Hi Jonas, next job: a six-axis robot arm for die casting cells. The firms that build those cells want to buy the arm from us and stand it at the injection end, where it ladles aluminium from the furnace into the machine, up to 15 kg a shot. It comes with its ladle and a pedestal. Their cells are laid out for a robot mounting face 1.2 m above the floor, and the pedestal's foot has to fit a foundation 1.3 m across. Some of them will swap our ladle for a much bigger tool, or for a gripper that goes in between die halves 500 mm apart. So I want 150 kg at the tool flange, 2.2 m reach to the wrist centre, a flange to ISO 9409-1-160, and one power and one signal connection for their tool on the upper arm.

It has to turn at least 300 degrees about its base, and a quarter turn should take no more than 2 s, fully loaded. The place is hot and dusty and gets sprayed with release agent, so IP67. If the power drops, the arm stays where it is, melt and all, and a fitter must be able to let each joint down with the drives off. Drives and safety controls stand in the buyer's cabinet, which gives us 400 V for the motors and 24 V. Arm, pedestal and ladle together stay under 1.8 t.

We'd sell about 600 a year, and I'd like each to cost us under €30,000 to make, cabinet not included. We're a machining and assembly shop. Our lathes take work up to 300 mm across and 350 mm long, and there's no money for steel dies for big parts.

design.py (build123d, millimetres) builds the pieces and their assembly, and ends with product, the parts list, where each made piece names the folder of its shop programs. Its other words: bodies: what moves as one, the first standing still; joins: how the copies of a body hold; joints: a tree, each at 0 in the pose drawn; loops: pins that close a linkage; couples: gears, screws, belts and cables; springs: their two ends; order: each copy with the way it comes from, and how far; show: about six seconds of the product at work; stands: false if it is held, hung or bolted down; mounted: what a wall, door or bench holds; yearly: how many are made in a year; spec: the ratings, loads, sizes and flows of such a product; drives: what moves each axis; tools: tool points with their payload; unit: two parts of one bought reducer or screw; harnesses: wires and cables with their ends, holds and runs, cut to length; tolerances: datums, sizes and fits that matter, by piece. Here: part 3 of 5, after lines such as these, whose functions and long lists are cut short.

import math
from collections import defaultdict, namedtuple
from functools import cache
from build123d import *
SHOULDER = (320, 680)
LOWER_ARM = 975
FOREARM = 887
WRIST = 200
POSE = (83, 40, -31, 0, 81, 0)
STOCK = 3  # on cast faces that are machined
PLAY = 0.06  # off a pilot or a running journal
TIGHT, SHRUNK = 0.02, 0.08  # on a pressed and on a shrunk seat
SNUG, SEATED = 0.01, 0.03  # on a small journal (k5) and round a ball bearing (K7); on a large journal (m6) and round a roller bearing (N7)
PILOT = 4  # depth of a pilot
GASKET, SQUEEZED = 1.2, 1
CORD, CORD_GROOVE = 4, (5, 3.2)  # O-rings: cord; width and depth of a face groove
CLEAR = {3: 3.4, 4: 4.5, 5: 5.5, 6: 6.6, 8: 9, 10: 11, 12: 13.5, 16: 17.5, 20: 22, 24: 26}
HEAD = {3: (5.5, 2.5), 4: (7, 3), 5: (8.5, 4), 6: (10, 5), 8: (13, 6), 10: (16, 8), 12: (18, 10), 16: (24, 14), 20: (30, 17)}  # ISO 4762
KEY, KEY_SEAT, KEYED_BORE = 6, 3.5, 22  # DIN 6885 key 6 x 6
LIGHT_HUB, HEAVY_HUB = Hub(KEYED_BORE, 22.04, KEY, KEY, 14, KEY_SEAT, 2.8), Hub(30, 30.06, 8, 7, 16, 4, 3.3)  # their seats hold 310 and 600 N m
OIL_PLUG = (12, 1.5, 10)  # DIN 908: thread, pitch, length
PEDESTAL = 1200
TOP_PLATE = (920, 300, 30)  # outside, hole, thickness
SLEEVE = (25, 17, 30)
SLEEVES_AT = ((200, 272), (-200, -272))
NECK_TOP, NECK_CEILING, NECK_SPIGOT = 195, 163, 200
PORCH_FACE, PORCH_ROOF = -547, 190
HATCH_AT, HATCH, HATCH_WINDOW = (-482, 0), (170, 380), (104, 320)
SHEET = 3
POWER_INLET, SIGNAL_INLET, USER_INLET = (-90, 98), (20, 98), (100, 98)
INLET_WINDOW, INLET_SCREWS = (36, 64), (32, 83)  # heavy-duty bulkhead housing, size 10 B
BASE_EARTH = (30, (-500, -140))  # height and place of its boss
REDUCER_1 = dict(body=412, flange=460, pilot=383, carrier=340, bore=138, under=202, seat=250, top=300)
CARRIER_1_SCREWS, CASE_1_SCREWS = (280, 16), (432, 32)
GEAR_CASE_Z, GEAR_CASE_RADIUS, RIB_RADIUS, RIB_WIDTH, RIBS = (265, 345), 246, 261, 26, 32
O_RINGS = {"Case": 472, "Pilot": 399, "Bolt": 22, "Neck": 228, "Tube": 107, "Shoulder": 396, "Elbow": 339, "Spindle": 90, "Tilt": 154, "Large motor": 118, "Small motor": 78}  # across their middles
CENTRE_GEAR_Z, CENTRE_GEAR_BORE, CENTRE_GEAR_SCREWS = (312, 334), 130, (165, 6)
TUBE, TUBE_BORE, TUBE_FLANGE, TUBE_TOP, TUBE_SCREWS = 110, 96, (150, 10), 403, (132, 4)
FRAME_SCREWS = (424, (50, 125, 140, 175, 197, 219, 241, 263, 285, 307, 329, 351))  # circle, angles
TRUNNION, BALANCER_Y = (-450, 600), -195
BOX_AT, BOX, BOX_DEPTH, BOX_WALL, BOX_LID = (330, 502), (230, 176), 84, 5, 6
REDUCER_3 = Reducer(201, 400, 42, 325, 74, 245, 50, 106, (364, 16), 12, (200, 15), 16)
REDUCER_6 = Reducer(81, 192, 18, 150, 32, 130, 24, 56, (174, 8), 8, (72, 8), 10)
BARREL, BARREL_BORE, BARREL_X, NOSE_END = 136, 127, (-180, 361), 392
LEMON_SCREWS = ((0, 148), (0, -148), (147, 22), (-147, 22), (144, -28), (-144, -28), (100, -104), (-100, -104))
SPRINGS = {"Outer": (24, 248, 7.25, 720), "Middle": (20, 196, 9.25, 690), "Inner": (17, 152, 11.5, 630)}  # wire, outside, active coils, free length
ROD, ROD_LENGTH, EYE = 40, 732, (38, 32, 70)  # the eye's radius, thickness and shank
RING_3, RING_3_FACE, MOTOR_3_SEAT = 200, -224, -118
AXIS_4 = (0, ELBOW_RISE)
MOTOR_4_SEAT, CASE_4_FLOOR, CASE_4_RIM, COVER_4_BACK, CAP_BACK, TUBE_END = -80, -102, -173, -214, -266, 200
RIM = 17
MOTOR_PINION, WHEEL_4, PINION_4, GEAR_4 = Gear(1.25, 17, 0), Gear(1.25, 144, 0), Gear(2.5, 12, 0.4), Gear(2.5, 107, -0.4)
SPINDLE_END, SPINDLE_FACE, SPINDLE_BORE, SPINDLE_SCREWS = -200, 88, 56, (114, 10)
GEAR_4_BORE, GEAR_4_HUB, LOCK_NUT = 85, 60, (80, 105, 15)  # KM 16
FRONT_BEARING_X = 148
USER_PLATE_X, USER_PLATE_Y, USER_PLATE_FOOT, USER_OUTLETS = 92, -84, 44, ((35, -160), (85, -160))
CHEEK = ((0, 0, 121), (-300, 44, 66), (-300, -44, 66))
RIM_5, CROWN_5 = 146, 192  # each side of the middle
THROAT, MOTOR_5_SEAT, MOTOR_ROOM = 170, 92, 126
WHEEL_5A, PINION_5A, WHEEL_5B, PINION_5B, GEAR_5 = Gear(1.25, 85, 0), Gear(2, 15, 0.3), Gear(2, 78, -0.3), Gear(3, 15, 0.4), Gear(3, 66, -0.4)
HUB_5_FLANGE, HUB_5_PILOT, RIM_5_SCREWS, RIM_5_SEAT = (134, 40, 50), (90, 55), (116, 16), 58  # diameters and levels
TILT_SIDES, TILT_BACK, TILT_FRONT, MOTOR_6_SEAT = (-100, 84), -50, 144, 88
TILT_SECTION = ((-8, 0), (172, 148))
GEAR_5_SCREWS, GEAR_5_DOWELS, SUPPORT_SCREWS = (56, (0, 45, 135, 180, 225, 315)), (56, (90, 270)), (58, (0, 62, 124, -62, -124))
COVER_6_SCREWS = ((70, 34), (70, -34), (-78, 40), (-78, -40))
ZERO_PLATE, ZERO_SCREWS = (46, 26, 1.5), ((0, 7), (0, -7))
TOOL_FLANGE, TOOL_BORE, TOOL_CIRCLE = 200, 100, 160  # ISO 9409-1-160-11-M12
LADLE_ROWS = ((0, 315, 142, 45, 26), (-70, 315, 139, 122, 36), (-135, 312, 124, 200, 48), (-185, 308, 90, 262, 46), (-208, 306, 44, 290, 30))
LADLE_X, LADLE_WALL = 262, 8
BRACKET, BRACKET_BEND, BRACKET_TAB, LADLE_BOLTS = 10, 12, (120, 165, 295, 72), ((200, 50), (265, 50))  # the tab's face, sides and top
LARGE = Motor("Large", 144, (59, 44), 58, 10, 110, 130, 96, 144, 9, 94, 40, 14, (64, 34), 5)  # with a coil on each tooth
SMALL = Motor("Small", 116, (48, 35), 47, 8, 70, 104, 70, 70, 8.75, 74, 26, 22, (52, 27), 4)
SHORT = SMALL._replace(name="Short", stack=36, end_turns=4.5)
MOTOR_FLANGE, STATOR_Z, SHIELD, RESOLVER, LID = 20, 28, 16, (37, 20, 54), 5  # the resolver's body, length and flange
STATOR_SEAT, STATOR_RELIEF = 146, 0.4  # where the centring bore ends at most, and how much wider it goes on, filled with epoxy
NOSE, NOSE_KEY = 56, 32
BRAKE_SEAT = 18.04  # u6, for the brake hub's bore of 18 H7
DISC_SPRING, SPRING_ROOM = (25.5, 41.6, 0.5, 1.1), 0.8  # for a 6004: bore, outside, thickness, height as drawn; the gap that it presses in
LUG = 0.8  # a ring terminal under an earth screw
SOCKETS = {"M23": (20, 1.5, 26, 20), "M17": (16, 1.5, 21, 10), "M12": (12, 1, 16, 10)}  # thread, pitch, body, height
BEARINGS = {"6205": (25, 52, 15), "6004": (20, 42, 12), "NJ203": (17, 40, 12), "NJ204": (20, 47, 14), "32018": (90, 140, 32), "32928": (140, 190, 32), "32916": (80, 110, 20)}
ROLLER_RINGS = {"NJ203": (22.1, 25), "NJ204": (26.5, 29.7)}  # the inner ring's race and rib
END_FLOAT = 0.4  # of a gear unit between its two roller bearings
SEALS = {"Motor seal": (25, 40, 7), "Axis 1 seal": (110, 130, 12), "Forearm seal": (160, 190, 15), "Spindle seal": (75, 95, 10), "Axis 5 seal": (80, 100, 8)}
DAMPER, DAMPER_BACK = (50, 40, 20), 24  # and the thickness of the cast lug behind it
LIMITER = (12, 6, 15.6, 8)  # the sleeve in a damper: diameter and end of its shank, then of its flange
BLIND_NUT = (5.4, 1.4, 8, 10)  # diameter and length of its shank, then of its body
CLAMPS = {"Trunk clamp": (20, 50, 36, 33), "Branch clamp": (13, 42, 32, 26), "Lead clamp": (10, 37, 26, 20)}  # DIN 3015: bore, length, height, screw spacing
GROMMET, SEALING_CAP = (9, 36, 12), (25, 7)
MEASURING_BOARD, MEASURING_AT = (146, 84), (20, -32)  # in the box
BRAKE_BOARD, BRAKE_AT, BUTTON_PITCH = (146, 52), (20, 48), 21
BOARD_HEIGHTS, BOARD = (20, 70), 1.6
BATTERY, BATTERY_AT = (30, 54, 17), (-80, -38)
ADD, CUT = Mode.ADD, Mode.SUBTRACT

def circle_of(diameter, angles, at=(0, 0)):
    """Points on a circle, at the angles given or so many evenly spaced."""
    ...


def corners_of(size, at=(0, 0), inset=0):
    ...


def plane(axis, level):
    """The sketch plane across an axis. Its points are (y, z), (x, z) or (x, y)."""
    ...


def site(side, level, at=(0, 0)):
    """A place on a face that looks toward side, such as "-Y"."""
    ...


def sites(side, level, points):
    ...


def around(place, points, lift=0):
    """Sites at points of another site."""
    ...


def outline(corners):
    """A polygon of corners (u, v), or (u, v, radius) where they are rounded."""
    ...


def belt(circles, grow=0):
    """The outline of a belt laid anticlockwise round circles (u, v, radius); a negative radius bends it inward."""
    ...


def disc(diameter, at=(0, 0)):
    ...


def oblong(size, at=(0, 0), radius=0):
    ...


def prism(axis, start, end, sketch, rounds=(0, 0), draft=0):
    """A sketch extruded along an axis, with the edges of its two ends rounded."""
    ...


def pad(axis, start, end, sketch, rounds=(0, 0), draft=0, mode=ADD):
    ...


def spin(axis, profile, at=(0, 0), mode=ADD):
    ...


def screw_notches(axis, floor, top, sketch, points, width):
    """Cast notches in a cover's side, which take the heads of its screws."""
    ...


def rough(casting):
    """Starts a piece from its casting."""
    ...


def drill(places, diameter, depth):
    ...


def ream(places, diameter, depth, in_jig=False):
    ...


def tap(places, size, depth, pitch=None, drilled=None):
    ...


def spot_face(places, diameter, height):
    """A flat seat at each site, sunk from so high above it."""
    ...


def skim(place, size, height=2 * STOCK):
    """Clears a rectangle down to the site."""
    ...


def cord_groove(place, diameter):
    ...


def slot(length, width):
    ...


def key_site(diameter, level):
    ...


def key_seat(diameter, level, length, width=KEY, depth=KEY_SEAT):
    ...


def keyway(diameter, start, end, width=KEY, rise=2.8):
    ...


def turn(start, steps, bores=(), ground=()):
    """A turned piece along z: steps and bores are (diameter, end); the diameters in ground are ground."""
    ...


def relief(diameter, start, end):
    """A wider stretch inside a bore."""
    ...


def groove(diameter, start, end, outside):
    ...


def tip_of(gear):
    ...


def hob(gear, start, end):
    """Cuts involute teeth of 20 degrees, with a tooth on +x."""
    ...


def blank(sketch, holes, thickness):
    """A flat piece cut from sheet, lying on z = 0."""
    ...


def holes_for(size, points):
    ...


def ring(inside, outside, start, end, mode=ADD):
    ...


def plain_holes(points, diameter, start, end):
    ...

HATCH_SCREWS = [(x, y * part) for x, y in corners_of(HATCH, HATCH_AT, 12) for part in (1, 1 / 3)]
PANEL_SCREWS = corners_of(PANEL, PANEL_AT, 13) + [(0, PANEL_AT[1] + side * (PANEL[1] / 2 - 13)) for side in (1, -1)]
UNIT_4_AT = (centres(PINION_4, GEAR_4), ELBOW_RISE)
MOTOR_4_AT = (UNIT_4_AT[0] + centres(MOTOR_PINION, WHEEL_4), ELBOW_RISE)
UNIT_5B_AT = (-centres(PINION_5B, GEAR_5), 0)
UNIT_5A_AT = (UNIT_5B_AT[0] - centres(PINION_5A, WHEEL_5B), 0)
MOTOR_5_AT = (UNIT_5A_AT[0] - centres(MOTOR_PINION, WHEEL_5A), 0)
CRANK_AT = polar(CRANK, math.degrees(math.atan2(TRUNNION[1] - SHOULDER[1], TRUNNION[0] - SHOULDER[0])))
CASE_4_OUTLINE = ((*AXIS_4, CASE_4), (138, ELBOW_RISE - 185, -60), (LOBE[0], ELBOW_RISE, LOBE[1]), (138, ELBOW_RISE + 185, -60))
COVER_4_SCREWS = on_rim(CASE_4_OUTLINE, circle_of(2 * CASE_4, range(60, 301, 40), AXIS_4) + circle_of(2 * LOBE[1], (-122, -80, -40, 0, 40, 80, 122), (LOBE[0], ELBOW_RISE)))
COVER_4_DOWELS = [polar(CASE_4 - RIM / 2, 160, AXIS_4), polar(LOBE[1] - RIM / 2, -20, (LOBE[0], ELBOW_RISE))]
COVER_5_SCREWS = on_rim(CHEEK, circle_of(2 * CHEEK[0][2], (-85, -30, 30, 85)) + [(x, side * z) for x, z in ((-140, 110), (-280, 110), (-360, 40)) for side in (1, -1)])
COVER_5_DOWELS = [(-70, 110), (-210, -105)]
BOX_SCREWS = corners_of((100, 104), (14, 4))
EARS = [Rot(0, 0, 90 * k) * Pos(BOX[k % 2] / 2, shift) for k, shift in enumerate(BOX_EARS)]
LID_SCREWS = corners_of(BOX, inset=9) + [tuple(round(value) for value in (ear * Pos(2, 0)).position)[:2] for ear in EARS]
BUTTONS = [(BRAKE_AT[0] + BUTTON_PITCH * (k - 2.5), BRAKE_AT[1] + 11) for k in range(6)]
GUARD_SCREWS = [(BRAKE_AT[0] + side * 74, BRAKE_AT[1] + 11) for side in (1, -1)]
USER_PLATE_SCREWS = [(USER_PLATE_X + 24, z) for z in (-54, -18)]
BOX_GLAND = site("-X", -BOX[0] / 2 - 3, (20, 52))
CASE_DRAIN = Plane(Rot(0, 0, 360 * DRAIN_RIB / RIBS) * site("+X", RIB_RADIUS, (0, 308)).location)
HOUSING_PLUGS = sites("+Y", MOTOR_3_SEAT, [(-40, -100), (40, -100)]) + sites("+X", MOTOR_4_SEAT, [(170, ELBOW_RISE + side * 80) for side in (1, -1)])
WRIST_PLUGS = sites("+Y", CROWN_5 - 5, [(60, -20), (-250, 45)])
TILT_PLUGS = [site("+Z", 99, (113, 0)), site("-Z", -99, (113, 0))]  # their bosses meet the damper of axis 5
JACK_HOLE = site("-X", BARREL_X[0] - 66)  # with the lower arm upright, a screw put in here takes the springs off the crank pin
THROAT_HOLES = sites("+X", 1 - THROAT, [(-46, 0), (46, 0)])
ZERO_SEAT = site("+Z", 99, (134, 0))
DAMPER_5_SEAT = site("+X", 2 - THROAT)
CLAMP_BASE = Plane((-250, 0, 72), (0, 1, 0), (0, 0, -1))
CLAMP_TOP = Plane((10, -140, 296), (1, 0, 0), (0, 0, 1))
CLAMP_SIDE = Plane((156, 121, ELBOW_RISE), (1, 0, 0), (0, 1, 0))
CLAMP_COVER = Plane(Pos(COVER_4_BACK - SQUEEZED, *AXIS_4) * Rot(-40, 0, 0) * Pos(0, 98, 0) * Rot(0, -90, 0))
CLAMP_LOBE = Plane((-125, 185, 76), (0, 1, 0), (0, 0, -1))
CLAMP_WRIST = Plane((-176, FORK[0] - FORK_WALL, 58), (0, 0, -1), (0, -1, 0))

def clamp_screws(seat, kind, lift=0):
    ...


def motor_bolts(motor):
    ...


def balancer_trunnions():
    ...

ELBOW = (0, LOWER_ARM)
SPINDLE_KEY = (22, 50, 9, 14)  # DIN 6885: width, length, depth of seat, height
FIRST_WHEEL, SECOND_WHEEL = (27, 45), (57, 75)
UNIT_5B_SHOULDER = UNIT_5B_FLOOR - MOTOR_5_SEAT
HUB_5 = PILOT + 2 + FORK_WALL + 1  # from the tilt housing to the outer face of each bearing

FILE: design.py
@cache
def axis_6_cover_casting():
    at, (width, height) = TILT_SECTION
    outside = outline([(TILT_BACK + STOCK, -height / 2), (TILT_BACK + STOCK, height / 2), (-100, 71, 40), (-145, 34, 20), (-145, -34, 20), (-100, -71, 40)])
    inside = outline([(TILT_BACK + 9, -64), (TILT_BACK + 9, 64), (-100, 62, 34), (-139, 30, 14), (-139, -30, 14), (-100, -62, 34)])
    with BuildPart() as cover:
        add(prism("X", TILT_BACK + STOCK, -150, oblong((width, height + 2), at, 26), draft=2) & prism("Y", at[0] - width / 2 - 1, at[0] + width / 2 + 1, outside))
        add(prism("X", TILT_BACK + 4, -150, oblong((MOTOR_ROOM, MOTOR_ROOM + 4), radius=20), draft=2) & prism("Y", -90, 90, inside), mode=CUT)
        pad("X", TILT_BACK + 4, -138, oblong((50, 44), (-61, 0), 10), draft=2, mode=CUT)
        screw_notches("X", TILT_BACK - 32, -150, oblong((width, height), at, 26), COVER_6_SCREWS, 11)
    return cover.part


def make_axis_6_cover():
    with BuildPart() as cover:
        rough(axis_6_cover_casting())
        skim(site("+X", TILT_BACK, TILT_SECTION[0]), (190, 166))
        drill(sites("+X", TILT_BACK, COVER_6_SCREWS), CLEAR[5], 32)
        spot_face(sites("-X", TILT_BACK - 30, COVER_6_SCREWS), 10, 2)
    return cover.part


def make_zero_plate():
    """Its notch points to the zero mark of axis 6."""
    length, width, thickness = ZERO_PLATE
    end, half = length - 8, width / 2
    with BuildPart() as plate:
        blank(outline([(-8, -half, 3), (end, -half, 3), (end, -2), (end - 4, 0), (end, 2), (end, half, 3), (-8, half, 3)]), holes_for(4, ZERO_SCREWS), thickness)
    return plate.part


DISC_BACK = TILT_FRONT + REDUCER_6.proud - WRIST


def make_tool_disc():
    screws = circle_of(*REDUCER_6.carrier_screws)
    with BuildPart() as part:
        turn(DISC_BACK - PILOT, [(48 - PLAY, DISC_BACK), (REDUCER_6.carrier, -26), (TOOL_FLANGE, 0)], [(20, -8), (TOOL_BORE, 0)])
        spot_face(sites("+Z", -19, screws), 18, 11)
        drill(sites("+Z", -19, screws), CLEAR[10], 14)
        tap(sites("+Z", 0, circle_of(TOOL_CIRCLE, range(30, 360, 30))), 12, 18)
        ream(sites("+Z", 0, circle_of(TOOL_CIRCLE, [0])), 12, 14)
        drill(site("+X", TOOL_FLANGE / 2, (0, -22)), 3, 1)  # the zero mark
    return part.part


# ================================================================ Ladle, hanging under a flange that looks down
def ladle_bowl(wall):
    rows = [(z + wall * (z < -150) * (0.6 if z > -200 else 1) + bool(wall) * (z == 0), *rest) for z, *rest in LADLE_ROWS]
    return Solid.make_loft([(plane("Z", z) * belt([(LADLE_X, bowl, radius), (LADLE_X, lip, lip_radius)], -wall)).outer_wire() for z, bowl, radius, lip, lip_radius in rows])


@cache
def ladle_casting():
    face, near, far, top = BRACKET_TAB
    with BuildPart() as ladle:
        add(ladle_bowl(0))
        pad("Y", near + 10, far, outline([(face, top, 4), (face, -14, 6), (face + 90, -70), (face + 90, -4), (face + 18, -4, 3), (face + 18, top, 4)]))
        add(ladle_bowl(LADLE_WALL), mode=CUT)
    return ladle.part


def make_ladle():
    with BuildPart() as ladle:
        rough(ladle_casting())
        tap(sites("-X", BRACKET_TAB[0], LADLE_BOLTS), 12, 22)
    return ladle.part


LADLE_FLANGE_SCREWS = circle_of(TOOL_CIRCLE, range(30, 360, 60))


def ladle_bracket_outline(end):
    _, near, far, _ = BRACKET_TAB
    return [(-100, -100, 95), (96, -100, 95), (96, near, 2), (end, near), (end, far), (30, far, 30), (-100, 50, 95)]


def make_ladle_bracket():
    face, _, far, top = BRACKET_TAB
    section = outline([(-110, -BRACKET), (face, -BRACKET, BRACKET_BEND + BRACKET), (face, top), (face - BRACKET, top), (face - BRACKET, 0, BRACKET_BEND), (-110, 0)])
    with BuildPart() as bracket:
        pad("Y", -110, far + 10, section)
        pad("Z", -20, top + 10, outline(ladle_bracket_outline(face + 10)), mode=Mode.INTERSECT)
        plain_holes(LADLE_FLANGE_SCREWS, CLEAR[12], -BRACKET, 0)
        for at in LADLE_BOLTS:
            pad("X", face - 20, face + 1, disc(CLEAR[12], at), mode=CUT)
        ream(sites("+Z", 0, circle_of(TOOL_CIRCLE, [0])), 12, BRACKET + 2)
    return bracket.part


# ================================================================ Servo motors
def motor_levels(motor):
    """Where stator, shield, brake, resolver and housing end."""
    stator = STATOR_Z + motor.stack
    shield = stator + 8 + SHIELD
    brake = shield + motor.brake_length
    return stator, shield, brake, brake + RESOLVER[1], brake + RESOLVER[1] + motor.room


def quartered(points):
    return [(*((u, v), (-v, u), (-u, -v), (v, -u))[k], *rest) for k in range(4) for u, v, *rest in points]


def motor_section(motor):
    half, (far, near) = motor.side / 2, motor.notch
    return quartered([(half, near - 4), (half - 4, near), (far, near), (near, far), (near, half - 4), (near - 4, half)])


def brake_screws(motor):
    return circle_of(motor.brake - 10, (60, 180, 300))


def lead_way(motor):
    return ((motor.brake + motor.bore) / 4, 0)


def motor_earth(motor):
    return (0, -lead_way(motor)[0])


def motor_sockets(motor):
    """The power and the feedback socket: in the side of a large motor, in the lid of a small one."""
    end = motor_levels(motor)[4]
    if motor is LARGE:
        return [site("+X", motor.side / 2, (y, end - 22)) for y in (-17, 17)]
    return sites("+Z", end + SQUEEZED + LID, [(22, -14), (-22, 14)])


RESOLVER_SCREWS = circle_of(46, (90, 270))


def motor_flange(motor):
    ties = quartered([motor.tie])
    with BuildPart() as flange:
        steps = [(motor.pilot - PLAY, 0), (1.5 * motor.side, MOTOR_FLANGE), (motor.bore - PLAY, MOTOR_FLANGE + PILOT)]
        turn(-PILOT, steps, [(SEALS["Motor seal"][1], 4), (36, 8), (BEARINGS["6205"][1] - SNUG, MOTOR_FLANGE + PILOT)])
        pad("Z", -9, 30, oblong((motor.side, motor.side), radius=12), mode=Mode.INTERSECT)
        cord_groove(site("-Z", 0), O_RINGS[f"{motor.name} motor"])
        drill(sites("-Z", 0, motor_bolts(motor)), CLEAR[motor.bolt_size], MOTOR_FLANGE)
        spot_face(sites("-Z", 6, ties), HEAD[motor.tie_size][0] + 1.5, 6)
        drill(sites("-Z", 6, ties), CLEAR[motor.tie_size], MOTOR_FLANGE - 6)
    return flange.part


def motor_housing(motor):
    stator, shield, _, _, end = motor_levels(motor)
    ties = quartered([motor.tie])
    with BuildPart() as housing:
        turn(MOTOR_FLANGE, [(1.5 * motor.side, end)], [(motor.bore, min(stator, STATOR_SEAT)), (motor.bore - 4, shield - SHIELD), (motor.bore, end)])
        if stator > STATOR_SEAT:
            relief(motor.bore + STATOR_RELIEF, STATOR_SEAT - 1, stator)
        pad("Z", 0, end + 1, outline(motor_section(motor)), mode=Mode.INTERSECT)
        tap(sites("-Z", MOTOR_FLANGE, ties) + sites("+Z", end, ties), motor.tie_size, 13)
        if motor is LARGE:
            for place, kind in zip(motor_sockets(motor), ("M23", "M12")):
                tap(place, SOCKETS[kind][0], 18, SOCKETS[kind][1])
    return housing.part


def motor_shield(motor):
    with BuildPart() as shield:
        turn(-SHIELD, [(motor.bore + SHRUNK, 0)], [(BEARINGS["6004"][1], BEARINGS["6004"][2] + SPRING_ROOM - SHIELD), (23, 0)])
        tap(sites("+Z", 0, brake_screws(motor) + [motor_earth(motor)]), 4, SHIELD + 2)
        drill(site("+Z", 0, lead_way(motor)), 12, SHIELD)
    return shield.part


def shaft_steps(motor, nose):
    _, shield, brake, resolver, _ = motor_levels(motor)
    return [(nose, -5), (BEARINGS["6205"][0] + SNUG, 23), (32, shield - SHIELD), (BEARINGS["6004"][0] + SNUG, shield), (BRAKE_SEAT, brake), (12 + TIGHT, resolver)]


def keyed_shaft(motor):
    steps = shaft_steps(motor, LIGHT_HUB.seat)
    with BuildPart() as shaft:
        turn(-NOSE, steps, ground=[diameter for diameter, _ in steps])
        key_seat(KEYED_BORE, 4 + NOSE_KEY / 2 - NOSE, NOSE_KEY)
    return shaft.part


def make_pinion_motor_shaft():
    steps = shaft_steps(SMALL, tip_of(MOTOR_PINION))
    with BuildPart() as shaft:
        turn(-47, steps, ground=[diameter for diameter, _ in steps[1:]])
        groove(18, -25, -11, tip_of(MOTOR_PINION))  # the hob's run-out
        hob(MOTOR_PINION, -47, -25)
    return shaft.part


def motor_lid(motor):
    with BuildPart() as lid:
        blank(outline(motor_section(motor)), holes_for(motor.tie_size, quartered([motor.tie])), LID)
        if motor is SMALL:
            for place, kind in zip(motor_sockets(motor), ("M17", "M12")):
                tap(site("+Z", LID, tuple(place.origin)[:2]), SOCKETS[kind][0], LID + 4, SOCKETS[kind][1])
    return lid.part


def gasket(sketch, holes):
    with BuildPart() as part:
        blank(sketch, holes, GASKET)
    return part.part


def motor_gasket(motor):
    return gasket(outline(motor_section(motor)), [disc(motor.bore)] + holes_for(motor.tie_size, quartered([motor.tie])))


def make_large_motor_flange():
    return motor_flange(LARGE)


def make_small_motor_flange():
    return motor_flange(SMALL)


def make_large_motor_housing():
    return motor_housing(LARGE)


def make_small_motor_housing():
    return motor_housing(SMALL)


def make_short_motor_housing():
    return motor_housing(SHORT)


def make_large_motor_shield():
    return motor_shield(LARGE)


def make_small_motor_shield():
    return motor_shield(SMALL)


def make_large_motor_shaft():
    return keyed_shaft(LARGE)


def make_short_motor_shaft():
    return keyed_shaft(SHORT)


def make_large_motor_lid():
    return motor_lid(LARGE)


def make_small_motor_lid():
    return motor_lid(SMALL)


def make_large_motor_gasket():
    return motor_gasket(LARGE)


def make_small_motor_gasket():
    return motor_gasket(SMALL)


def make_top_cover_gasket():
    return gasket(oblong(HATCH, HATCH_AT, 12), [oblong(HATCH_WINDOW, (HATCH_AT[0] + 6, 0), 14)] + holes_for(6, HATCH_SCREWS))


def make_axis_4_gasket():
    return gasket(belt(CASE_4_OUTLINE), [belt(CASE_4_OUTLINE, -RIM)] + holes_for(6, COVER_4_SCREWS + COVER_4_DOWELS))


def make_wrist_gasket():
    return gasket(belt(CHEEK), [belt(CHEEK, -RIM)] + holes_for(6, COVER_5_SCREWS + COVER_5_DOWELS))


def make_axis_6_gasket():
    window = outline([(63, 63, 14), (-63, 63, 14), (-63, 22, 2), (-87, 22, 8), (-87, -22, 8), (-63, -22, 2), (-63, -63, 14), (63, -63, 14)])
    return gasket(oblong(TILT_SECTION[1], TILT_SECTION[0], 26), [window] + holes_for(5, COVER_6_SCREWS))


# ================================================================ Electronics box
def box_room():
    x, y = BOX[0] / 2 - BOX_WALL, BOX[1] / 2 - BOX_WALL
    return outline([corner for i, j in ((1, 1), (-1, 1), (-1, -1), (1, -1)) for corner in [(i * x, j * (y - 20), 8), (i * (x - 20), j * y, 8)][:: i * j]])


def box_rim():
    """The outline of rim and lid, with an ear for a screw on each side."""
    corners = []
    for ear, corner in zip(EARS, corners_of(BOX)):
        corners += [(*tuple((ear * Pos(*at)).position)[:2], 4) for at in ((0, -16), (9, -7), (9, 7), (0, 16))] + [(*corner, 12)]
    return outline(corners)


BOARD_POSTS = corners_of(MEASURING_BOARD, MEASURING_AT, 5) + [(MEASURING_AT[0], MEASURING_AT[1] + side * (MEASURING_BOARD[1] / 2 - 5)) for side in (1, -1)]
BRAKE_POSTS = corners_of(BRAKE_BOARD, BRAKE_AT, 5) + [(BRAKE_AT[0], BRAKE_AT[1] + BRAKE_BOARD[1] / 2 - 4)]
BATTERY_POSTS = [(BATTERY_AT[0], BATTERY_AT[1] + side * (BATTERY[1] / 2 + 5)) for side in (1, -1)]


@cache
def box_casting():
    with BuildPart() as box:
        pad("Z", BOX_DEPTH + STOCK, 0, oblong(BOX, radius=12), (0, 5), draft=1.5)
        pad("Z", BOX_DEPTH + STOCK, BOX_DEPTH - 21, box_rim(), draft=1.5)
        pad("Z", BOX_DEPTH + STOCK, 16, oblong((12, 56), (BOX_GLAND.origin.X + 4, BOX_GLAND.origin.Y), 4), draft=1.5)
        pad("Z", BOX_DEPTH + STOCK, BOX_WALL, box_room(), (0, 3), draft=1.5, mode=CUT)
        for at in BOARD_POSTS + BRAKE_POSTS + BATTERY_POSTS:
            pad("Z", BOX_WALL - 1, BOARD_HEIGHTS[0], disc(9, at), draft=4)
    return box.part


def make_electronics_box():
    with BuildPart() as box:
        rough(box_casting())
        skim(site("+Z", BOX_DEPTH), (BOX[0] + 30, BOX[1] + 20))
        tap(sites("+Z", BOX_DEPTH, LID_SCREWS), 6, 14)
        drill(sites("+Z", BOX_WALL, BOX_SCREWS), CLEAR[6], BOX_WALL)
        tap(sites("+Z", BOARD_HEIGHTS[0], BOARD_POSTS + BRAKE_POSTS + BATTERY_POSTS), 3, 8)
        spot_face(BOX_GLAND, 46, 4)
        tap(BOX_GLAND, 32, 14, 1.5, 16)
    return box.part


def button_holes():
    return [disc(16, at) for at in BUTTONS]


def guard_outline():
    return oblong((164, 36), (BRAKE_AT[0], BUTTONS[0][1]), 6)


def make_box_lid():
    with BuildPart() as lid:
        blank(box_rim(), holes_for(6, LID_SCREWS) + button_holes(), BOX_LID)
        drill(sites("+Z", BOX_LID, GUARD_SCREWS), BLIND_NUT[0], BOX_LID + 1)
    return lid.part


def make_box_gasket():
    return gasket(box_rim(), [box_room()] + holes_for(6, LID_SCREWS))


def make_button_guard():
    with BuildPart() as guard:
        blank(guard_outline(), holes_for(4, GUARD_SCREWS) + button_holes(), SHEET)
    return guard.part


def make_button_gasket():
    return gasket(guard_outline(), holes_for(4, GUARD_SCREWS) + button_holes())


def make_button_cover():
    with BuildPart() as cover:
        blank(guard_outline(), holes_for(4, GUARD_SCREWS), SHEET)
    return cover.part


def bare_board(size, at, posts, pegs=()):
    with BuildPart() as board:
        blank(oblong(size, at), [disc(3.2, post) for post in posts] + [disc(3, peg) for peg in pegs], BOARD)
    return board.part


def make_measuring_board():
    return bare_board(MEASURING_BOARD, MEASURING_AT, BOARD_POSTS)


def make_brake_board():
    return bare_board(BRAKE_BOARD, BRAKE_AT, BRAKE_POSTS, [(BRAKE_AT[0] + side * 8.35, BRAKE_AT[1] - 21.3) for side in (1, -1)])


def make_damper():
    radius, web = LIMITER[0] / 2 - 0.3, LIMITER[1] + 1  # the limiter stretches the hole and squeezes the web
    with BuildPart() as damper:
        pad("Z", 0, DAMPER[2], oblong(DAMPER[:2], radius=6), (0, 3), draft=2)
        spin("Z", [(0, 0), (radius, 0), (radius + 0.2, web), (8, web), (8.5, DAMPER[2]), (0, DAMPER[2])], mode=CUT)
    return damper.part


# ================================================================ Bought parts, drawn to their outside sizes
def hexagon(flats):
    return outline(circle_of(flats / math.cos(math.radians(30)), range(0, 360, 60)))


def cap_screw(size, length):
    head, key = HEAD[size]
    with BuildPart() as screw:
        spin("Z", [(0, -length), (size / 2, -length), (size / 2, 0), (head / 2, 0), (head / 2, 0.9 * size), (0.44 * head, size), (0, size)])
        pad("Z", 0.45 * size, size, hexagon(key), mode=CUT)
    return screw.part


def base_bolt():
    with BuildPart() as bolt:
        pad("Z", -120, 0, disc(24))
        pad("Z", 0, 15, hexagon(36))
    return bolt.part


def sleeve(inside, outside, end, start=0):
    with BuildPart() as part:
        ring(inside, outside, start, end)
    return part.part


def compression_limiter():
    shank, web, flange, top = LIMITER
    with BuildPart() as limiter:
        ring(CLEAR[8], shank, 0, web)
        ring(CLEAR[8], flange, web, top)
    return limiter.part


def disc_spring():
    inside, outside, thickness, height = DISC_SPRING
    with BuildPart() as spring:
        spin("Z", [(outside / 2, 0), (outside / 2, thickness), (inside / 2, height), (inside / 2, height - thickness)])
    return spring.part


def blind_nut():
    shank, rise, body, length = BLIND_NUT
    with BuildPart() as nut:
        ring(0, body, -length, 0)
        ring(0, shank + SHRUNK, 0, rise)
        ring(0, 4, 2 - length, rise, CUT)
    return nut.part


def hexagon_nut(size, flats, height):
    with BuildPart() as nut:
        pad("Z", 0, height, hexagon(flats))
        ring(0, size, 0, height, CUT)
    return nut.part


def o_ring(middle):
    with BuildPart() as part:
        Torus(middle / 2, CORD / 2)
    return part.part


def lip_seal(inside, outside, width):
    shaft, seat = inside / 2, outside / 2
    with BuildPart() as seal:
        spin("Z", [(shaft, 0), (seat, 0), (seat, width), (seat - 2, width), (seat - 2, 2.5), (shaft + 2.5, 2.5), (shaft + 2.5, width - 1), (shaft, width - 1)])
    return seal.part


def bearing_ring(number, outer):
    inside, outside, width = BEARINGS[number]
    if number.startswith("6"):
        shoulder = inside + 0.32 * (outside - inside)
        return sleeve(shoulder + 0.6, outside, width) if outer else sleeve(inside, shoulder, width)
    edge = (outside if outer else inside) / 2
    if number.startswith("NJ"):
        race, rib, lip = (size + 0.05 * outer for size in (*(across / 2 for across in ROLLER_RINGS[number]), 2.5))
        with BuildPart() as part:  # the inner ring with its rib at z = 0, or the outer ring with its rollers
            spin("Z", [(edge, 0), (rib, 0), (rib, lip), (race, lip), (race, width), (edge, width)])
        return part.part
    narrow, wide = (inside / 2 + part * (outside - inside) / 2 + 0.05 * outer for part in (0.5, 0.8))
    with BuildPart() as part:  # the cone with its rollers, or the cup
        spin("Z", [(edge, 0), (narrow, 0), (wide, width), (edge, width)])
    return part.part


def parallel_key(length, width=KEY, height=KEY):
    with BuildPart() as key:
        pad("Z", 0, height, slot(length, width))
    return key.part


def oil_plug():
    size, _, length = OIL_PLUG
    with BuildPart() as plug:
        spin("Z", [(0, -length), (size / 2, -length), (size / 2, 0), (8.5, 0), (8.5, 3), (0, 3)])
        pad("Z", -4, 3, hexagon(6), mode=CUT)
    return plug.part

def set_screw(size, length):
    with BuildPart() as screw:
        pad("Z", -length, 0, disc(size))
        pad("Z", -size / 2, 0, hexagon(size / 2), mode=CUT)
    return screw.part


def lock_nut():
    inside, outside, width = LOCK_NUT
    with BuildPart() as nut:
        ring(inside, outside, 0, width)
        for at in circle_of(outside, (0, 90, 180, 270)):
            pad("Z", 0, width, oblong((8, 8), at), mode=CUT)
    return nut.part


def main_bearing(carrier, start, end, mode):
    """A reducer's pair of angular contact bearings: a ring on the carrier, which runs in a groove of the case."""
    gap = 0.05 * (mode == CUT)
    ring(carrier - 2, carrier + 12 + 2 * gap, start + 12 - gap, end - 12 + gap, mode)


def reducer_1_case():
    r = REDUCER_1
    with BuildPart() as case:
        spin("Z", [(r["carrier"] / 2 + 0.05, r["under"]), (r["body"] / 2 + 2, r["under"], 5), (r["body"] / 2, r["seat"]), (r["flange"] / 2, r["seat"]), (r["flange"] / 2, GEAR_CASE_Z[0]), (r["pilot"] / 2 - PLAY / 2, GEAR_CASE_Z[0]), (r["pilot"] / 2 - PLAY / 2, r["top"]), (r["carrier"] / 2 + 0.05, r["top"])])
        plain_holes(circle_of(*CASE_1_SCREWS), CLEAR[10], r["seat"], GEAR_CASE_Z[0])
        main_bearing(r["carrier"], r["under"], r["top"], CUT)
    return case.part


def reducer_1_carrier():
    r = REDUCER_1
    with BuildPart() as carrier:
        ring(r["bore"], r["carrier"], NECK_TOP, r["top"])
        main_bearing(r["carrier"], r["under"], r["top"], ADD)
        ring(0, NECK_SPIGOT, NECK_TOP, NECK_TOP + PILOT + 1, CUT)
        ring(0, r["bore"] + 12.1, NECK_TOP, 250.1, CUT)
        plain_holes(circle_of(*CARRIER_1_SCREWS), 16, NECK_TOP, NECK_TOP + 28)
    return carrier.part


def reducer_1_input():
    seat = CENTRE_GEAR_Z[0]
    with BuildPart() as hub:
        ring(TUBE + 6, REDUCER_1["bore"] - 0.1, 240, seat)
        ring(TUBE + 6, REDUCER_1["bore"] + 12, 240, 250)
        ring(TUBE + 6, 186, REDUCER_1["top"] + 0.1, seat)
        ring(TUBE + 6, CENTRE_GEAR_BORE - PLAY, seat, seat + 10)
        plain_holes(circle_of(*CENTRE_GEAR_SCREWS), 8, REDUCER_1["top"], seat)
    return hub.part


def case_seat(reducer):
    return reducer.thick - reducer.screw - 1


def reducer_case(reducer):
    screws = circle_of(*reducer.case_screws)
    with BuildPart() as case:
        inside = reducer.carrier / 2 + 0.05
        spin("Z", [(inside, -reducer.sunk), (reducer.body / 2 - PLAY / 2, -reducer.sunk, 1), (reducer.body / 2 - PLAY / 2, 0), (reducer.flange / 2, 0, 2), (reducer.flange / 2, reducer.thick, 1.5), (inside, reducer.thick)])
        main_bearing(reducer.carrier, -reducer.sunk, reducer.thick, CUT)
        plain_holes(screws, CLEAR[reducer.screw], 0, reducer.thick)
        plain_holes(screws, HEAD[reducer.screw][0] + 1.5, case_seat(reducer), reducer.thick)
    return case.part


def carrier_thread(reducer):
    return 28 if reducer.carrier_screw == 16 else 15


def reducer_carrier(reducer):
    with BuildPart() as carrier:
        ring(0, reducer.carrier - PLAY, -reducer.sunk, reducer.proud)
        main_bearing(reducer.carrier, -reducer.sunk, reducer.thick, ADD)
        ring(0, 40.1, -reducer.sunk, NOSE + 4.1 - reducer.motor, CUT)
        ring(0, 48, reducer.proud - PILOT - 1, reducer.proud, CUT)
        plain_holes(circle_of(*reducer.carrier_screws), reducer.carrier_screw, reducer.proud - carrier_thread(reducer), reducer.proud)
    return carrier.part


def reducer_input():
    """On the motor's nose, in the motor's frame."""
    with BuildPart() as gear:
        ring(KEYED_BORE + PLAY, 40, -NOSE - 4, -18)
        keyway(KEYED_BORE, -NOSE - 4, -18)
    return gear.part


def motor_stator(motor):
    end, turns = STATOR_Z + motor.stack, motor.end_turns
    inside, outside = motor.gap / 2, motor.bore / 2 - PLAY / 2
    with BuildPart() as stator:
        spin("Z", [(inside + 3, STATOR_Z), (outside, STATOR_Z), (outside, end), (inside + 3, end), (inside, end - turns), (inside, STATOR_Z + turns)])
    return stator.part


def motor_rotor(motor):
    return sleeve(32 - 2 * TIGHT, motor.gap - 1.4, STATOR_Z + motor.stack - motor.end_turns, STATOR_Z + motor.end_turns)


def motor_brake(motor):
    with BuildPart() as brake:
        ring(34, motor.brake, 0, motor.brake_length)
        plain_holes(brake_screws(motor), CLEAR[4], 0, motor.brake_length)
        plain_holes(RESOLVER_SCREWS, 3, motor.brake_length - 8, motor.brake_length)
    return brake.part


def resolver_stator():
    body, length, flange = RESOLVER
    with BuildPart() as stator:
        ring(22, body, 0, length)
        ring(22, flange, 0, 3)
        plain_holes(RESOLVER_SCREWS, CLEAR[3], 0, 3)
    return stator.part


SOCKET_THREAD = 9


def round_socket(kind):
    thread, _, body, height = SOCKETS[kind]
    with BuildPart() as socket:
        pad("Z", -SOCKET_THREAD, 0, disc(thread))
        pad("Z", 0, 3, hexagon(body))
        ring(body - 5, body - 2, 3, height)
        ring(0, body - 8, 3, height - 0.5)  # the contact insert
    return socket.part


def power_inlet():
    with BuildPart() as inlet:
        pad("Z", 0, 4, oblong((44, 93), radius=5))
        pad("Z", 4, 28, oblong((43, 73), radius=5))
        pad("Z", -14, 0, oblong((34, 60), radius=3))
        pad("Z", 14, 28, oblong((37, 67), radius=3), mode=CUT)
        pad("Z", 14, 27.5, oblong((30, 60), radius=2))  # the contact insert
        plain_holes(corners_of(INLET_SCREWS), CLEAR[4], 0, 4)
    return inlet.part


def cable_gland():
    with BuildPart() as gland:
        pad("Z", -10, 0, disc(32))
        pad("Z", 0, 6, hexagon(36))
        pad("Z", 6, 26, disc(36), (0, 5))
        pad("Z", -10, 26, disc(21), mode=CUT)
    return gland.part


def pipe_clamp(kind):  # two halves, of which the upper goes on over the harness
    hole, length, height, spacing = CLAMPS[kind]
    with BuildPart() as clamp:
        pad("Z", 0, height, oblong((length, 30), radius=4))
        pad("Y", -16, 16, disc(hole, (0, height / 2)), mode=CUT)
        plain_holes([(spacing / 2, 0), (-spacing / 2, 0)], CLEAR[6], 0, height)
    return clamp.part


def battery_pack():
    width, length, height = BATTERY
    with BuildPart() as pack:
        pad("Z", 0, height, oblong((width, length), radius=4), (0, 3))
        pad("Z", 0, 2, oblong((12, length + 20), radius=4))
        plain_holes([(0, side * (length / 2 + 5)) for side in (1, -1)], CLEAR[3], 0, 2)
    return pack.part


SPACER = BOARD_HEIGHTS[1] - BOARD_HEIGHTS[0]


def board_spacer():
    with BuildPart() as spacer:
        pad("Z", 0, SPACER, hexagon(5.5))
        pad("Z", -6, 0, disc(3))
        pad("Z", SPACER - 9, SPACER, disc(3), mode=CUT)
    return spacer.part


BASE = Pos(0, 0, PEDESTAL)
FRAME = BASE * Rot(0, 0, POSE[0])
ARM = FRAME * Pos(SHOULDER[0], 0, SHOULDER[1]) * Rot(0, POSE[1], 0)
HOUSING = ARM * Pos(0, 0, LOWER_ARM) * Rot(0, POSE[2], 0)
SPINDLE = HOUSING * Pos(0, *AXIS_4) * Rot(POSE[3], 0, 0)
HAND = SPINDLE * Pos(FOREARM, 0, 0)
TILT = HAND * Rot(0, POSE[4], 0)
FLANGE = TILT * Pos(WRIST, 0, 0) * Rot(POSE[5], 0, 0) * Rot(0, 90, 0) * Rot(0, 0, 180)
TOOL = FLANGE * Rot(180, 0, 0)

PULL = (FRAME.inverse() * ARM * Pos(CRANK_AT[0], 0, CRANK_AT[1])).position - Vector(TRUNNION[0], 0, TRUNNION[1])
BALANCER = FRAME * Pos(TRUNNION[0], BALANCER_Y, TRUNNION[1]) * Rot(0, -math.degrees(math.atan2(PULL.Z, PULL.X)), 0)
PISTON_X = round(PULL.length - EYE[2] - ROD_LENGTH - 10, 3)

# ================================================================ Fitting, in the order of assembly
# Screws from M8 up are class 12.9. Every thread is set in locking compound, which also seals those that reach an oil space.
PLACES, BODIES, JOINS = defaultdict(list), defaultdict(list, ground=[]), []


def on(link, place):
    return link * place.location


def point(place, x=0, y=0, z=0):
    return [round(value, 3) for value in (place * Pos(x, y, z)).position]


def way(place, x=0, y=0, z=1):
    return [round(value, 6) for value in ((place * Pos(x, y, z)).position - place.position).normalized()]


def copy(name, body, place):
    PLACES[name].append(place)
    BODIES[body].append(f"{name}-{len(PLACES[name])}")
    return BODIES[body][-1]


class Bench:
    """The steps that build one sub-assembly."""

    def __init__(self, name):
        self.name, self.steps = name, []

    def step(self, copies, place, travel):
        """The copies come along the z of place: from above, or from below if travel is negative."""
        self.steps.append({"put": copies, **({"from": way(place, z=travel), "travel": abs(travel)} if travel else {})})
        return copies

    def put(self, name, body, places, travel=0, pressed=None):
        places = places if isinstance(places, list) else [places]
        copies = self.step([copy(name, body, place) for place in places], places[0], travel)
        JOINS.extend([one, pressed, "press"] for one in copies if pressed)
        return copies[0]

    def screws(self, size, length, body, link, seats):
        seats = seats if isinstance(seats, list) else [seats]
        return self.put(f"Screw M{size}x{length}", body, [on(link, seat) for seat in seats], length + 2)

    def sockets(self, name, body, link, seats):
        self.put(name, body, [on(link, seat) for seat in seats], 12)
        self.put("Socket nut", body, [over(on(link, seat.offset(-SHEET))) for seat in seats], 12)

    def plugs(self, body, link, seats, name="Oil plug"):
        for seat in seats:
            self.put(name, body, on(link, seat), 20)

    def dampers(self, body, link, seats):
        for seat in seats:
            self.put("Damper", body, on(link, seat), 20)
            self.put("Compression limiter", body, on(link, seat), 22)
            self.screws(8, 20, body, link, seat.offset(LIMITER[3]))

    def clamp(self, kind, body, link, seat):
        name = self.put(kind, body, on(link, seat), 30)
        self.screws(6, 5 * math.ceil((CLAMPS[kind][2] + 8) / 5), body, link, clamp_screws(seat, kind, CLAMPS[kind][2]))
        return {"by": name, "at": point(on(link, seat), z=CLAMPS[kind][2] / 2), "along": way(on(link, seat), 0, 1, 0)}

    def bearing(self, number, turning, fixed, place, travel, shaft):
        rings = self.step([copy(f"Bearing {number} inner", turning, place), copy(f"Bearing {number} outer", fixed, place)], place, travel)
        JOINS.append([rings[0], shaft, "press"])
        return rings[1]

    def motor(self, axis, other, travel):
        motor, place = MOTORS[axis]["motor"], MOTORS[axis]["place"]
        self.take(other, place, travel)
        self.screws(motor.bolt_size, 35 if motor is LARGE else 30, MOTORS[axis]["body"], place, sites("+Z", MOTOR_FLANGE, motor_bolts(motor)))

    def take(self, other, place=None, travel=0):
        self.steps.append({"group": other.name, "steps": other.steps})
        self.step(["@" + other.name], place, travel)


def up(place, z, spin=0):
    return place * Pos(0, 0, z) * Rot(0, 0, spin)


def over(place):
    return place * Rot(180, 0, 0)


def meshed(phase, gear, other, direction):
    """The turn that puts a gap of the other gear, which lies in that direction, on a tooth of this one."""
    return direction + 180 + 180 / other.teeth - (phase - direction) * gear.teeth / other.teeth


MOTORS, HOLDS, EARTHS = {}, {}, {}


def build_motor(axis, motor, body, place, phase=0):
    bench, spinning, case = Bench(f"motor {axis}"), Bench(f"rotor set {axis}"), Bench(f"stator set {axis}")
    _, shield_z, brake_z, _, end = motor_levels(motor)
    rotor, turned, ties = f"rotor {axis}", up(place, 0, phase), quartered([motor.tie])
    size, own = "Large" if motor is LARGE else "Small", motor.name

    shaft = spinning.put("Pinion motor shaft" if motor is SMALL else f"{own} motor shaft", rotor, turned)
    magnets = spinning.put(f"{own} rotor", rotor, turned, end, shaft)
    located = spinning.bearing("6205", rotor, body, up(place, 8), -90, shaft)
    spinning.bearing("6004", rotor, body, up(place, shield_z - SHIELD), 90, shaft)
    housing = case.put(f"{own} motor housing", body, place)
    stator = case.put(f"{own} stator", body, place, -motor.stack - 12)
    JOINS.append([stator, housing, "glue"])  # epoxy: the warm housing would let go of a shrunk stator

    flange = bench.put(f"{size} motor flange", body, place)
    bench.take(spinning, place, 90)
    JOINS.append([located, flange, "press"])
    bench.put("Motor seal", body, over(up(place, 4)), 70, flange)
    bench.take(case, place, end)
    bench.screws(motor.tie_size, 25, body, place, sites("-Z", 6, ties))
    bench.put("Disc spring", body, up(place, shield_z - SHIELD + BEARINGS["6004"][2]), 130)
    bench.put(f"{size} motor shield", body, up(place, shield_z), 130, housing)
    earth = bench.screws(4, 8, body, place, site("+Z", shield_z + LUG, motor_earth(motor)))
    brake, hub = bench.step([copy(f"{size} brake", body, up(place, shield_z)), copy(f"{size} brake hub", rotor, up(place, shield_z))], place, 110)
    bench.screws(4, 50 if motor is LARGE else 35, body, place, sites("+Z", brake_z, brake_screws(motor)))
    resolver, core = bench.step([copy("Resolver stator", body, up(place, brake_z)), copy("Resolver rotor", rotor, up(place, brake_z))], place, 70)
    JOINS.extend([[hub, shaft, "press"], [core, shaft, "press"]])
    last = bench.screws(3, 8, body, place, sites("+Z", brake_z + 3, RESOLVER_SCREWS))

    lid = Bench(f"lid set {axis}")
    lid.put(f"{size} motor lid", body, up(place, end + SQUEEZED))
    kinds = ("M23" if motor is LARGE else "M17", "M12")
    sockets = [(bench if motor is LARGE else lid).put(f"Socket {kind}", body, on(place, seat), 12) for kind, seat in zip(kinds, motor_sockets(motor))]
    bench.put(f"{size} motor gasket", body, up(place, end - (GASKET - SQUEEZED) / 2), 10)
    if motor is LARGE:
        bench.step(lid.steps[0]["put"], place, 20)
    else:
        bench.take(lid, place, 20)
    bench.screws(motor.tie_size, 16, body, place, sites("+Z", end + SQUEEZED + LID, ties))
    bench.put(f"{size} motor O ring", body, up(place, CORD_GROOVE[1] / 2), -70)
    if motor is not SMALL:
        bench.put("Key 6x6x32", rotor, on(turned, key_site(KEYED_BORE - 2 * KEY_SEAT, 4 + NOSE_KEY / 2 - NOSE)), 20, shaft)
    MOTORS[axis] = dict(motor=motor, body=body, place=place, shaft=shaft, magnets=magnets, stator=stator, earth=earth, brake=brake, resolver=resolver, sockets=sockets, kinds=kinds, last=sockets[1] if motor is LARGE else last)
    return bench


def laid_gasket(link, side, level):
    """A gasket drawn in the points of its joint face, lying on that face."""
    sketch = plane(side[1], level + int(side[0] + "1") * SQUEEZED / 2)
    return on(link, sketch.offset(-GASKET / 2))


def fit_reducer(bench, axis, reducer, body, seat, output, carrier_seat, motor_seat):
    bench.put({2: "Shoulder O ring", 3: "Elbow O ring", 6: "Tilt O ring"}[axis], body, up(seat, -CORD_GROOVE[1] / 2), 110)
    parts = [copy(f"Reducer {axis} case", body, seat), copy(f"Reducer {axis} carrier", output, carrier_seat), copy(f"Reducer {axis} input", f"rotor {axis}", motor_seat)]
    bench.step(parts, seat, reducer.motor + 110)
    bench.screws(reducer.screw, {2: 45, 3: 50, 6: 20}[axis], body, seat, sites("+Z", case_seat(reducer), circle_of(*reducer.case_screws)))
    bench.motor(axis, build_motor(axis, SHORT if axis == 6 else LARGE, body, motor_seat), 240)


def unit_bearings(place, shoulders):
    """Where a gear unit's roller bearings lie: one in the housing, one in the cover."""
    return over(up(place, shoulders[0])), up(place, shoulders[1])


def gear_unit(name, pinion, wheel_name, place, bearings, wheel_seat, wheel_from, hub=LIGHT_HUB, in_cover="NJ203"):
    bench = Bench(name + " set")
    shaft = bench.put(pinion, name, place)
    bench.put(f"Key {hub.key}x{hub.height}x{hub.length}", name, on(place, key_site(hub.bore - 2 * hub.depth, sum(wheel_seat) / 2)), 20, shaft)
    bench.put(wheel_name, name, place, 50 * wheel_from, shaft)
    for number, bearing in zip(("NJ204", in_cover), bearings):
        bench.put(f"Bearing {number} inner", name, bearing, 20, shaft)
    return bench


def build_pedestal():
    bench = Bench("pedestal")
    foot = bench.put("Pedestal foot", "ground", Pos())
    shell = bench.put("Pedestal shell", "ground", Pos(), 50)
    top = bench.put("Pedestal top", "ground", up(BASE, -TOP_PLATE[2]), 50)
    JOINS.extend([[shell, foot, "weld"], [top, shell, "weld"]])  # MAG fillets all round
    bench.put("Guide sleeve", "ground", [on(BASE, seat) for seat in sites("+Z", -SLEEVE[2] / 2, SLEEVES_AT)], 20)
    return bench


def build_base():
    bench = Bench("base")
    bench.put("Gear case", "frame", FRAME)
    bench.plugs("frame", FRAME, [CASE_DRAIN], "Taper plug")
    bench.put("Pilot O ring", "frame", up(FRAME, GEAR_CASE_Z[0] + CORD_GROOVE[1] / 2), -20)
    bench.step([copy("Reducer 1 case", "frame", FRAME), copy("Reducer 1 carrier", "ground", BASE), copy("Reducer 1 input", "centre gear", FRAME)], BASE, -80)
    bench.screws(10, 35, "frame", FRAME, sites("-Z", REDUCER_1["seat"], circle_of(*CASE_1_SCREWS)))
    bench.put("Centre gear", "centre gear", up(FRAME, CENTRE_GEAR_Z[0]), 50)
    bench.screws(8, 25, "centre gear", FRAME, sites("+Z", CENTRE_GEAR_Z[1] - 8, circle_of(*CENTRE_GEAR_SCREWS)))
    bench.put("Case O ring", "frame", up(FRAME, GEAR_CASE_Z[1] - CORD_GROOVE[1] / 2), 20)
    bench.put("Bolt O ring", "frame", [on(FRAME, seat) for seat in sites("+Z", GEAR_CASE_Z[1] - CORD_GROOVE[1] / 2, circle_of(*FRAME_SCREWS))], 20)
    casting = Bench("base casting")
    casting.put("Base", "ground", BASE)
    casting.put("Neck O ring", "ground", up(BASE, NECK_TOP - CORD_GROOVE[1] / 2), 20)
    bench.take(casting, BASE, -40)
    bench.screws(16, 55, "ground", BASE, sites("-Z", NECK_CEILING, circle_of(*CARRIER_1_SCREWS)))
    tube = Bench("tube set")
    tube.put("Cable tube", "ground", BASE)
    tube.put("Tube O ring", "ground", up(BASE, NECK_CEILING + 18), 240)
    bench.take(tube, BASE, -420)
    bench.screws(6, 20, "ground", BASE, sites("-Z", NECK_CEILING - TUBE_FLANGE[1], circle_of(*TUBE_SCREWS)))
    HOLDS["base"] = bench.clamp("Trunk clamp", "ground", BASE, CLAMP_BASE)
    EARTHS["base"] = bench.screws(6, 10, "ground", BASE, site("+Z", *BASE_EARTH).offset(LUG))
    panel, face = Bench("panel"), PORCH_FACE - SHEET
    panel.put("Connector plate", "ground", on(BASE, plane("X", face)))
    inlet = site("-X", face, POWER_INLET)
    panel.put("Power inlet", "ground", on(BASE, inlet), 30)
    panel.screws(4, 16, "ground", BASE, around(inlet, corners_of(INLET_SCREWS), 4))
    panel.put("Nut M4", "ground", [over(on(BASE, seat)) for seat in around(inlet, corners_of(INLET_SCREWS), -SHEET)], 16)
    panel.sockets("Socket M23", "ground", BASE, sites("-X", face, [SIGNAL_INLET, USER_INLET]))
    bench.take(panel, on(BASE, inlet), 140)
    bench.screws(6, 16, "ground", BASE, sites("-X", face, PANEL_SCREWS))
    return bench


def build_balancer():
    bench, rod = Bench("balancer set"), Bench("rod set")
    axis = on(BALANCER, plane("X", 0))
    housing = bench.put("Balancer housing", "balancer", BALANCER)
    for seat in [site("+X", NOSE_END), *balancer_trunnions()]:
        bench.put("Bush", "balancer", on(BALANCER, seat), 40, housing)
    eye_place = on(BALANCER, site("+Y", 0, (PULL.length, 0)))
    eye = rod.put("Rod eye", "rod", eye_place)
    rod.put("Bush", "rod", up(eye_place, EYE[1] / 2), 40, eye)
    rod.put("Rod stud", "rod", up(axis, PULL.length - EYE[2] + 28), -40)
    rod.put("Piston rod", "rod", up(axis, PISTON_X + 10), -40)
    bench.take(rod, axis, 540)
    bench.step([copy(f"{name} spring", "balancer", up(axis, PISTON_X)) for name in SPRINGS], axis, -540)
    bench.put("Piston", "rod", up(axis, PISTON_X), -90)  # under a press
    bench.screws(20, 70, "rod", BALANCER, site("-X", PISTON_X - 20))
    bench.step([copy("Balancer end", "balancer", BALANCER)], axis, -30)
    bench.screws(8, 25, "balancer", BALANCER, sites("-X", BARREL_X[0] - 12, LEMON_SCREWS))
    bench.plugs("balancer", BALANCER, [JACK_HOLE], "Taper plug")
    return bench


def build_upper_arm():
    bench, shaft = Bench("upper arm"), Bench("spindle set")
    axis = on(SPINDLE, plane("X", 0))
    front, rear = up(axis, FRONT_BEARING_X), over(up(axis, CASE_4_FLOOR + BEARINGS["32018"][2]))
    housing = bench.put("Arm housing", "arm housing", HOUSING)
    bench.put("Bearing 32928 outer", "arm housing", front, 70, housing)
    bench.put("Bearing 32018 outer", "arm housing", rear, 120, housing)
    forearm = shaft.put("Forearm", "forearm", SPINDLE)
    shaft.put("Forearm seal", "arm housing", over(up(axis, TUBE_END - 1)), 130, housing)  # a split ring laid behind it presses it home
    shaft.put("Bearing 32928 inner", "forearm", front, -110, forearm)
    shaft.put("Spindle O ring", "forearm", up(axis, SPINDLE_FACE + CORD_GROOVE[1] / 2), -20)
    shaft.put("Spindle", "forearm", axis, -20)
    shaft.screws(10, 35, "forearm", SPINDLE, sites("-X", SPINDLE_FACE - 16, circle_of(*SPINDLE_SCREWS)))
    bench.take(shaft, axis, 420)
    bench.put("Bearing 32018 inner", "forearm", rear, 150)
    bench.put("Key 22x14x50", "forearm", on(axis, key_site(GEAR_4_BORE - 2 * SPINDLE_KEY[2], CASE_4_FLOOR - 26)), 20, "Spindle-1")
    phase = meshed(-POSE[3], GEAR_4, PINION_4, 0)
    unit = up(on(HOUSING, site("-X", MOTOR_4_SEAT, UNIT_4_AT)), 0, phase)
    bearings = unit_bearings(unit, (22, 96))
    bench.put("Bearing NJ204 outer", "arm housing", bearings[0], -120, housing)
    bench.take(gear_unit("unit 4", "Axis 4 pinion", "Axis 4 wheel", unit, bearings, FIRST_WHEEL, -1), unit, 120)
    bench.put("Axis 4 gear", "forearm", over(up(axis, CASE_4_FLOOR)), 110)
    bench.put("Lock nut", "forearm", over(up(axis, CASE_4_FLOOR - GEAR_4_HUB)), 50)
    seat = on(HOUSING, site("+X", MOTOR_4_SEAT, MOTOR_4_AT))
    bench.motor(4, build_motor(4, SMALL, "arm housing", seat, -meshed(phase, WHEEL_4, MOTOR_PINION, 0)), 80)
    bench.put("Dowel 6x20", "arm housing", [on(HOUSING, seat) for seat in sites("-X", CASE_4_RIM + 10, COVER_4_DOWELS)], 20, housing)
    bench.put("Axis 4 gasket", "arm housing", laid_gasket(HOUSING, "-X", CASE_4_RIM), -40)
    cover, lid = Bench("axis 4 cover set"), HOUSING * Pos(-SQUEEZED, 0, 0)
    shell = cover.put("Axis 4 cover", "arm housing", lid)
    cover.put("Spindle seal", "arm housing", on(lid, site("+X", CASE_4_RIM - 25, AXIS_4)), 40, shell)
    cover.put("Bearing NJ203 outer", "arm housing", up(bearings[1], END_FLOAT), -30, shell)
    bench.take(cover, axis, -50)
    bench.screws(6, 20, "arm housing", lid, sites("-X", CASE_4_RIM - 10, COVER_4_SCREWS))
    fit_reducer(bench, 3, REDUCER_3, "arm housing", on(HOUSING, site("-Y", RING_3_FACE)), "lower arm", on(ARM, site("-Y", RING_3_FACE, ELBOW)), on(HOUSING, site("+Y", MOTOR_3_SEAT)))
    bench.plugs("arm housing", HOUSING, HOUSING_PLUGS)
    plate = on(HOUSING, plane("X", USER_PLATE_X))
    bench.step([copy("User plate", "arm housing", plate)], on(HOUSING, site("+Y", 0)), 30)
    bench.screws(6, 16, "arm housing", HOUSING, sites("+Y", USER_PLATE_Y + SHEET, USER_PLATE_SCREWS))
    bench.sockets("User socket", "arm housing", plate, sites("+Z", SHEET, USER_OUTLETS))
    HOLDS["top"] = bench.clamp("Trunk clamp", "arm housing", HOUSING, CLAMP_TOP)
    HOLDS["side"] = bench.clamp("Trunk clamp", "arm housing", HOUSING, CLAMP_SIDE)
    HOLDS["lobe"] = bench.clamp("Branch clamp", "arm housing", HOUSING, CLAMP_LOBE)
    HOLDS["cover"] = bench.clamp("Branch clamp", "arm housing", HOUSING, CLAMP_COVER)
    return bench

def build_wrist():
    bench, module = Bench("wrist"), Bench("axis 6 unit")
    module.put("Tilt housing", "tilt", TILT)
    fit_reducer(module, 6, REDUCER_6, "tilt", on(TILT, site("+X", TILT_FRONT)), "flange", up(FLANGE, TILT_FRONT - WRIST), on(TILT, site("-X", MOTOR_6_SEAT)))
    module.put("Tool disc", "flange", FLANGE, 20)
    module.screws(10, 25, "flange", FLANGE, sites("+Z", -19, circle_of(*REDUCER_6.carrier_screws)))
    module.put("Zero plate", "tilt", on(TILT, ZERO_SEAT), 20)
    module.screws(4, 8, "tilt", TILT, around(ZERO_SEAT, ZERO_SCREWS, ZERO_PLATE[2]))
    module.plugs("tilt", TILT, TILT_PLUGS, "Taper plug")

    housing = bench.put("Wrist housing", "forearm", HAND)
    bench.dampers("forearm", HAND, [DAMPER_5_SEAT])
    bench.put("Sealing cap", "forearm", [on(HAND, seat.offset(-SEALING_CAP[1] - 1)) for seat in THROAT_HOLES], 20, housing)
    hubs = [site("-Y", TILT_SIDES[0] + PILOT), site("+Y", TILT_SIDES[1] - PILOT)]
    cone = HUB_5 - BEARINGS["32916"][2]
    for hub in hubs:
        bench.put("Axis 5 seal", "forearm", on(HAND, hub.offset(7)), 80, housing)
        bench.put("Bearing 32916 outer", "forearm", on(HAND, hub.offset(cone)), 70, housing)
        bench.put("Bearing 32916 inner", "tilt", on(TILT, hub.offset(cone)), 70)
    bench.take(module, on(TILT, plane("X", 0)), 300)
    right, left = (on(TILT, hub) for hub in hubs)
    bench.put("Shim", "tilt", up(right, HUB_5), 40)
    bench.put("Support shaft", "tilt", right, 70)
    bench.screws(8, 50, "tilt", right, sites("+Z", 34, circle_of(*SUPPORT_SCREWS)))
    bench.put("Grommet", "tilt", right, 70, "Support shaft-1")
    second = meshed(POSE[4], GEAR_5, PINION_5B, 180)
    first = meshed(second, WHEEL_5B, PINION_5A, 180)
    unit_a, unit_b = (up(on(HAND, site("+Y", MOTOR_5_SEAT, at)), 0, phase) for at, phase in ((UNIT_5A_AT, first), (UNIT_5B_AT, second)))
    bearings_a, bearings_b = unit_bearings(unit_a, (24, 78)), unit_bearings(unit_b, (UNIT_5B_SHOULDER, 78))
    bench.put("Bearing NJ204 outer", "forearm", [bearings_a[0], bearings_b[0]], -60, housing)
    bench.put("Dowel 12x24", "tilt", [on(left, seat) for seat in sites("+Z", -12, circle_of(*GEAR_5_DOWELS))], 90, "Tilt housing-1")
    bench.put("Axis 5 hub", "tilt", left, 80)
    bench.screws(10, 70, "tilt", left, sites("+Z", HUB_5_PILOT[1], circle_of(*GEAR_5_SCREWS)))
    bench.put("Axis 5 gear", "tilt", left, 80)
    bench.screws(8, 20, "tilt", left, sites("+Z", RIM_5_SEAT, circle_of(*RIM_5_SCREWS)))
    bench.take(gear_unit("unit 5a", "First pinion", "First wheel", unit_a, bearings_a, FIRST_WHEEL, -1), unit_a, 60)
    bench.take(gear_unit("unit 5b", "Second pinion", "Second wheel", unit_b, bearings_b, SECOND_WHEEL, 1, HEAVY_HUB, "NJ204"), unit_b, 90)
    seat = on(HAND, site("-Y", MOTOR_5_SEAT, MOTOR_5_AT))
    bench.motor(5, build_motor(5, SMALL, "forearm", seat, -meshed(first, WHEEL_5A, MOTOR_PINION, 180)), 300)
    bench.put("Dowel 6x20", "forearm", [on(HAND, seat) for seat in sites("+Y", RIM_5 - 10, COVER_5_DOWELS)], 20, housing)
    cover = Bench("gear cover set")
    shell = cover.put("Gear cover", "forearm", HAND * Pos(0, SQUEEZED, 0))
    cover.put("Bearing NJ203 outer", "forearm", up(bearings_a[1], END_FLOAT), -50, shell)
    cover.put("Bearing NJ204 outer", "forearm", up(bearings_b[1], END_FLOAT), -50, shell)
    fit_wrist_cover(bench, HAND, cover)
    bench.plugs("forearm", HAND * Pos(0, SQUEEZED, 0), WRIST_PLUGS)
    HOLDS["wrist"] = bench.clamp("Lead clamp", "forearm", HAND, CLAMP_WRIST)
    return bench


def fit_wrist_cover(bench, link, gear_cover=None):
    bench.put("Wrist gasket", "forearm", laid_gasket(link, "+Y", RIM_5), -50)
    if gear_cover:
        bench.take(gear_cover, on(link, site("+Y", 0)), 50)
    else:
        bench.step([copy("Cable cover", "forearm", link * Pos(0, SQUEEZED, 0))], on(link, site("+Y", 0)), 50)
    bench.screws(6, 20, "forearm", link, sites("+Y", RIM_5 + SQUEEZED + 10, COVER_5_SCREWS))
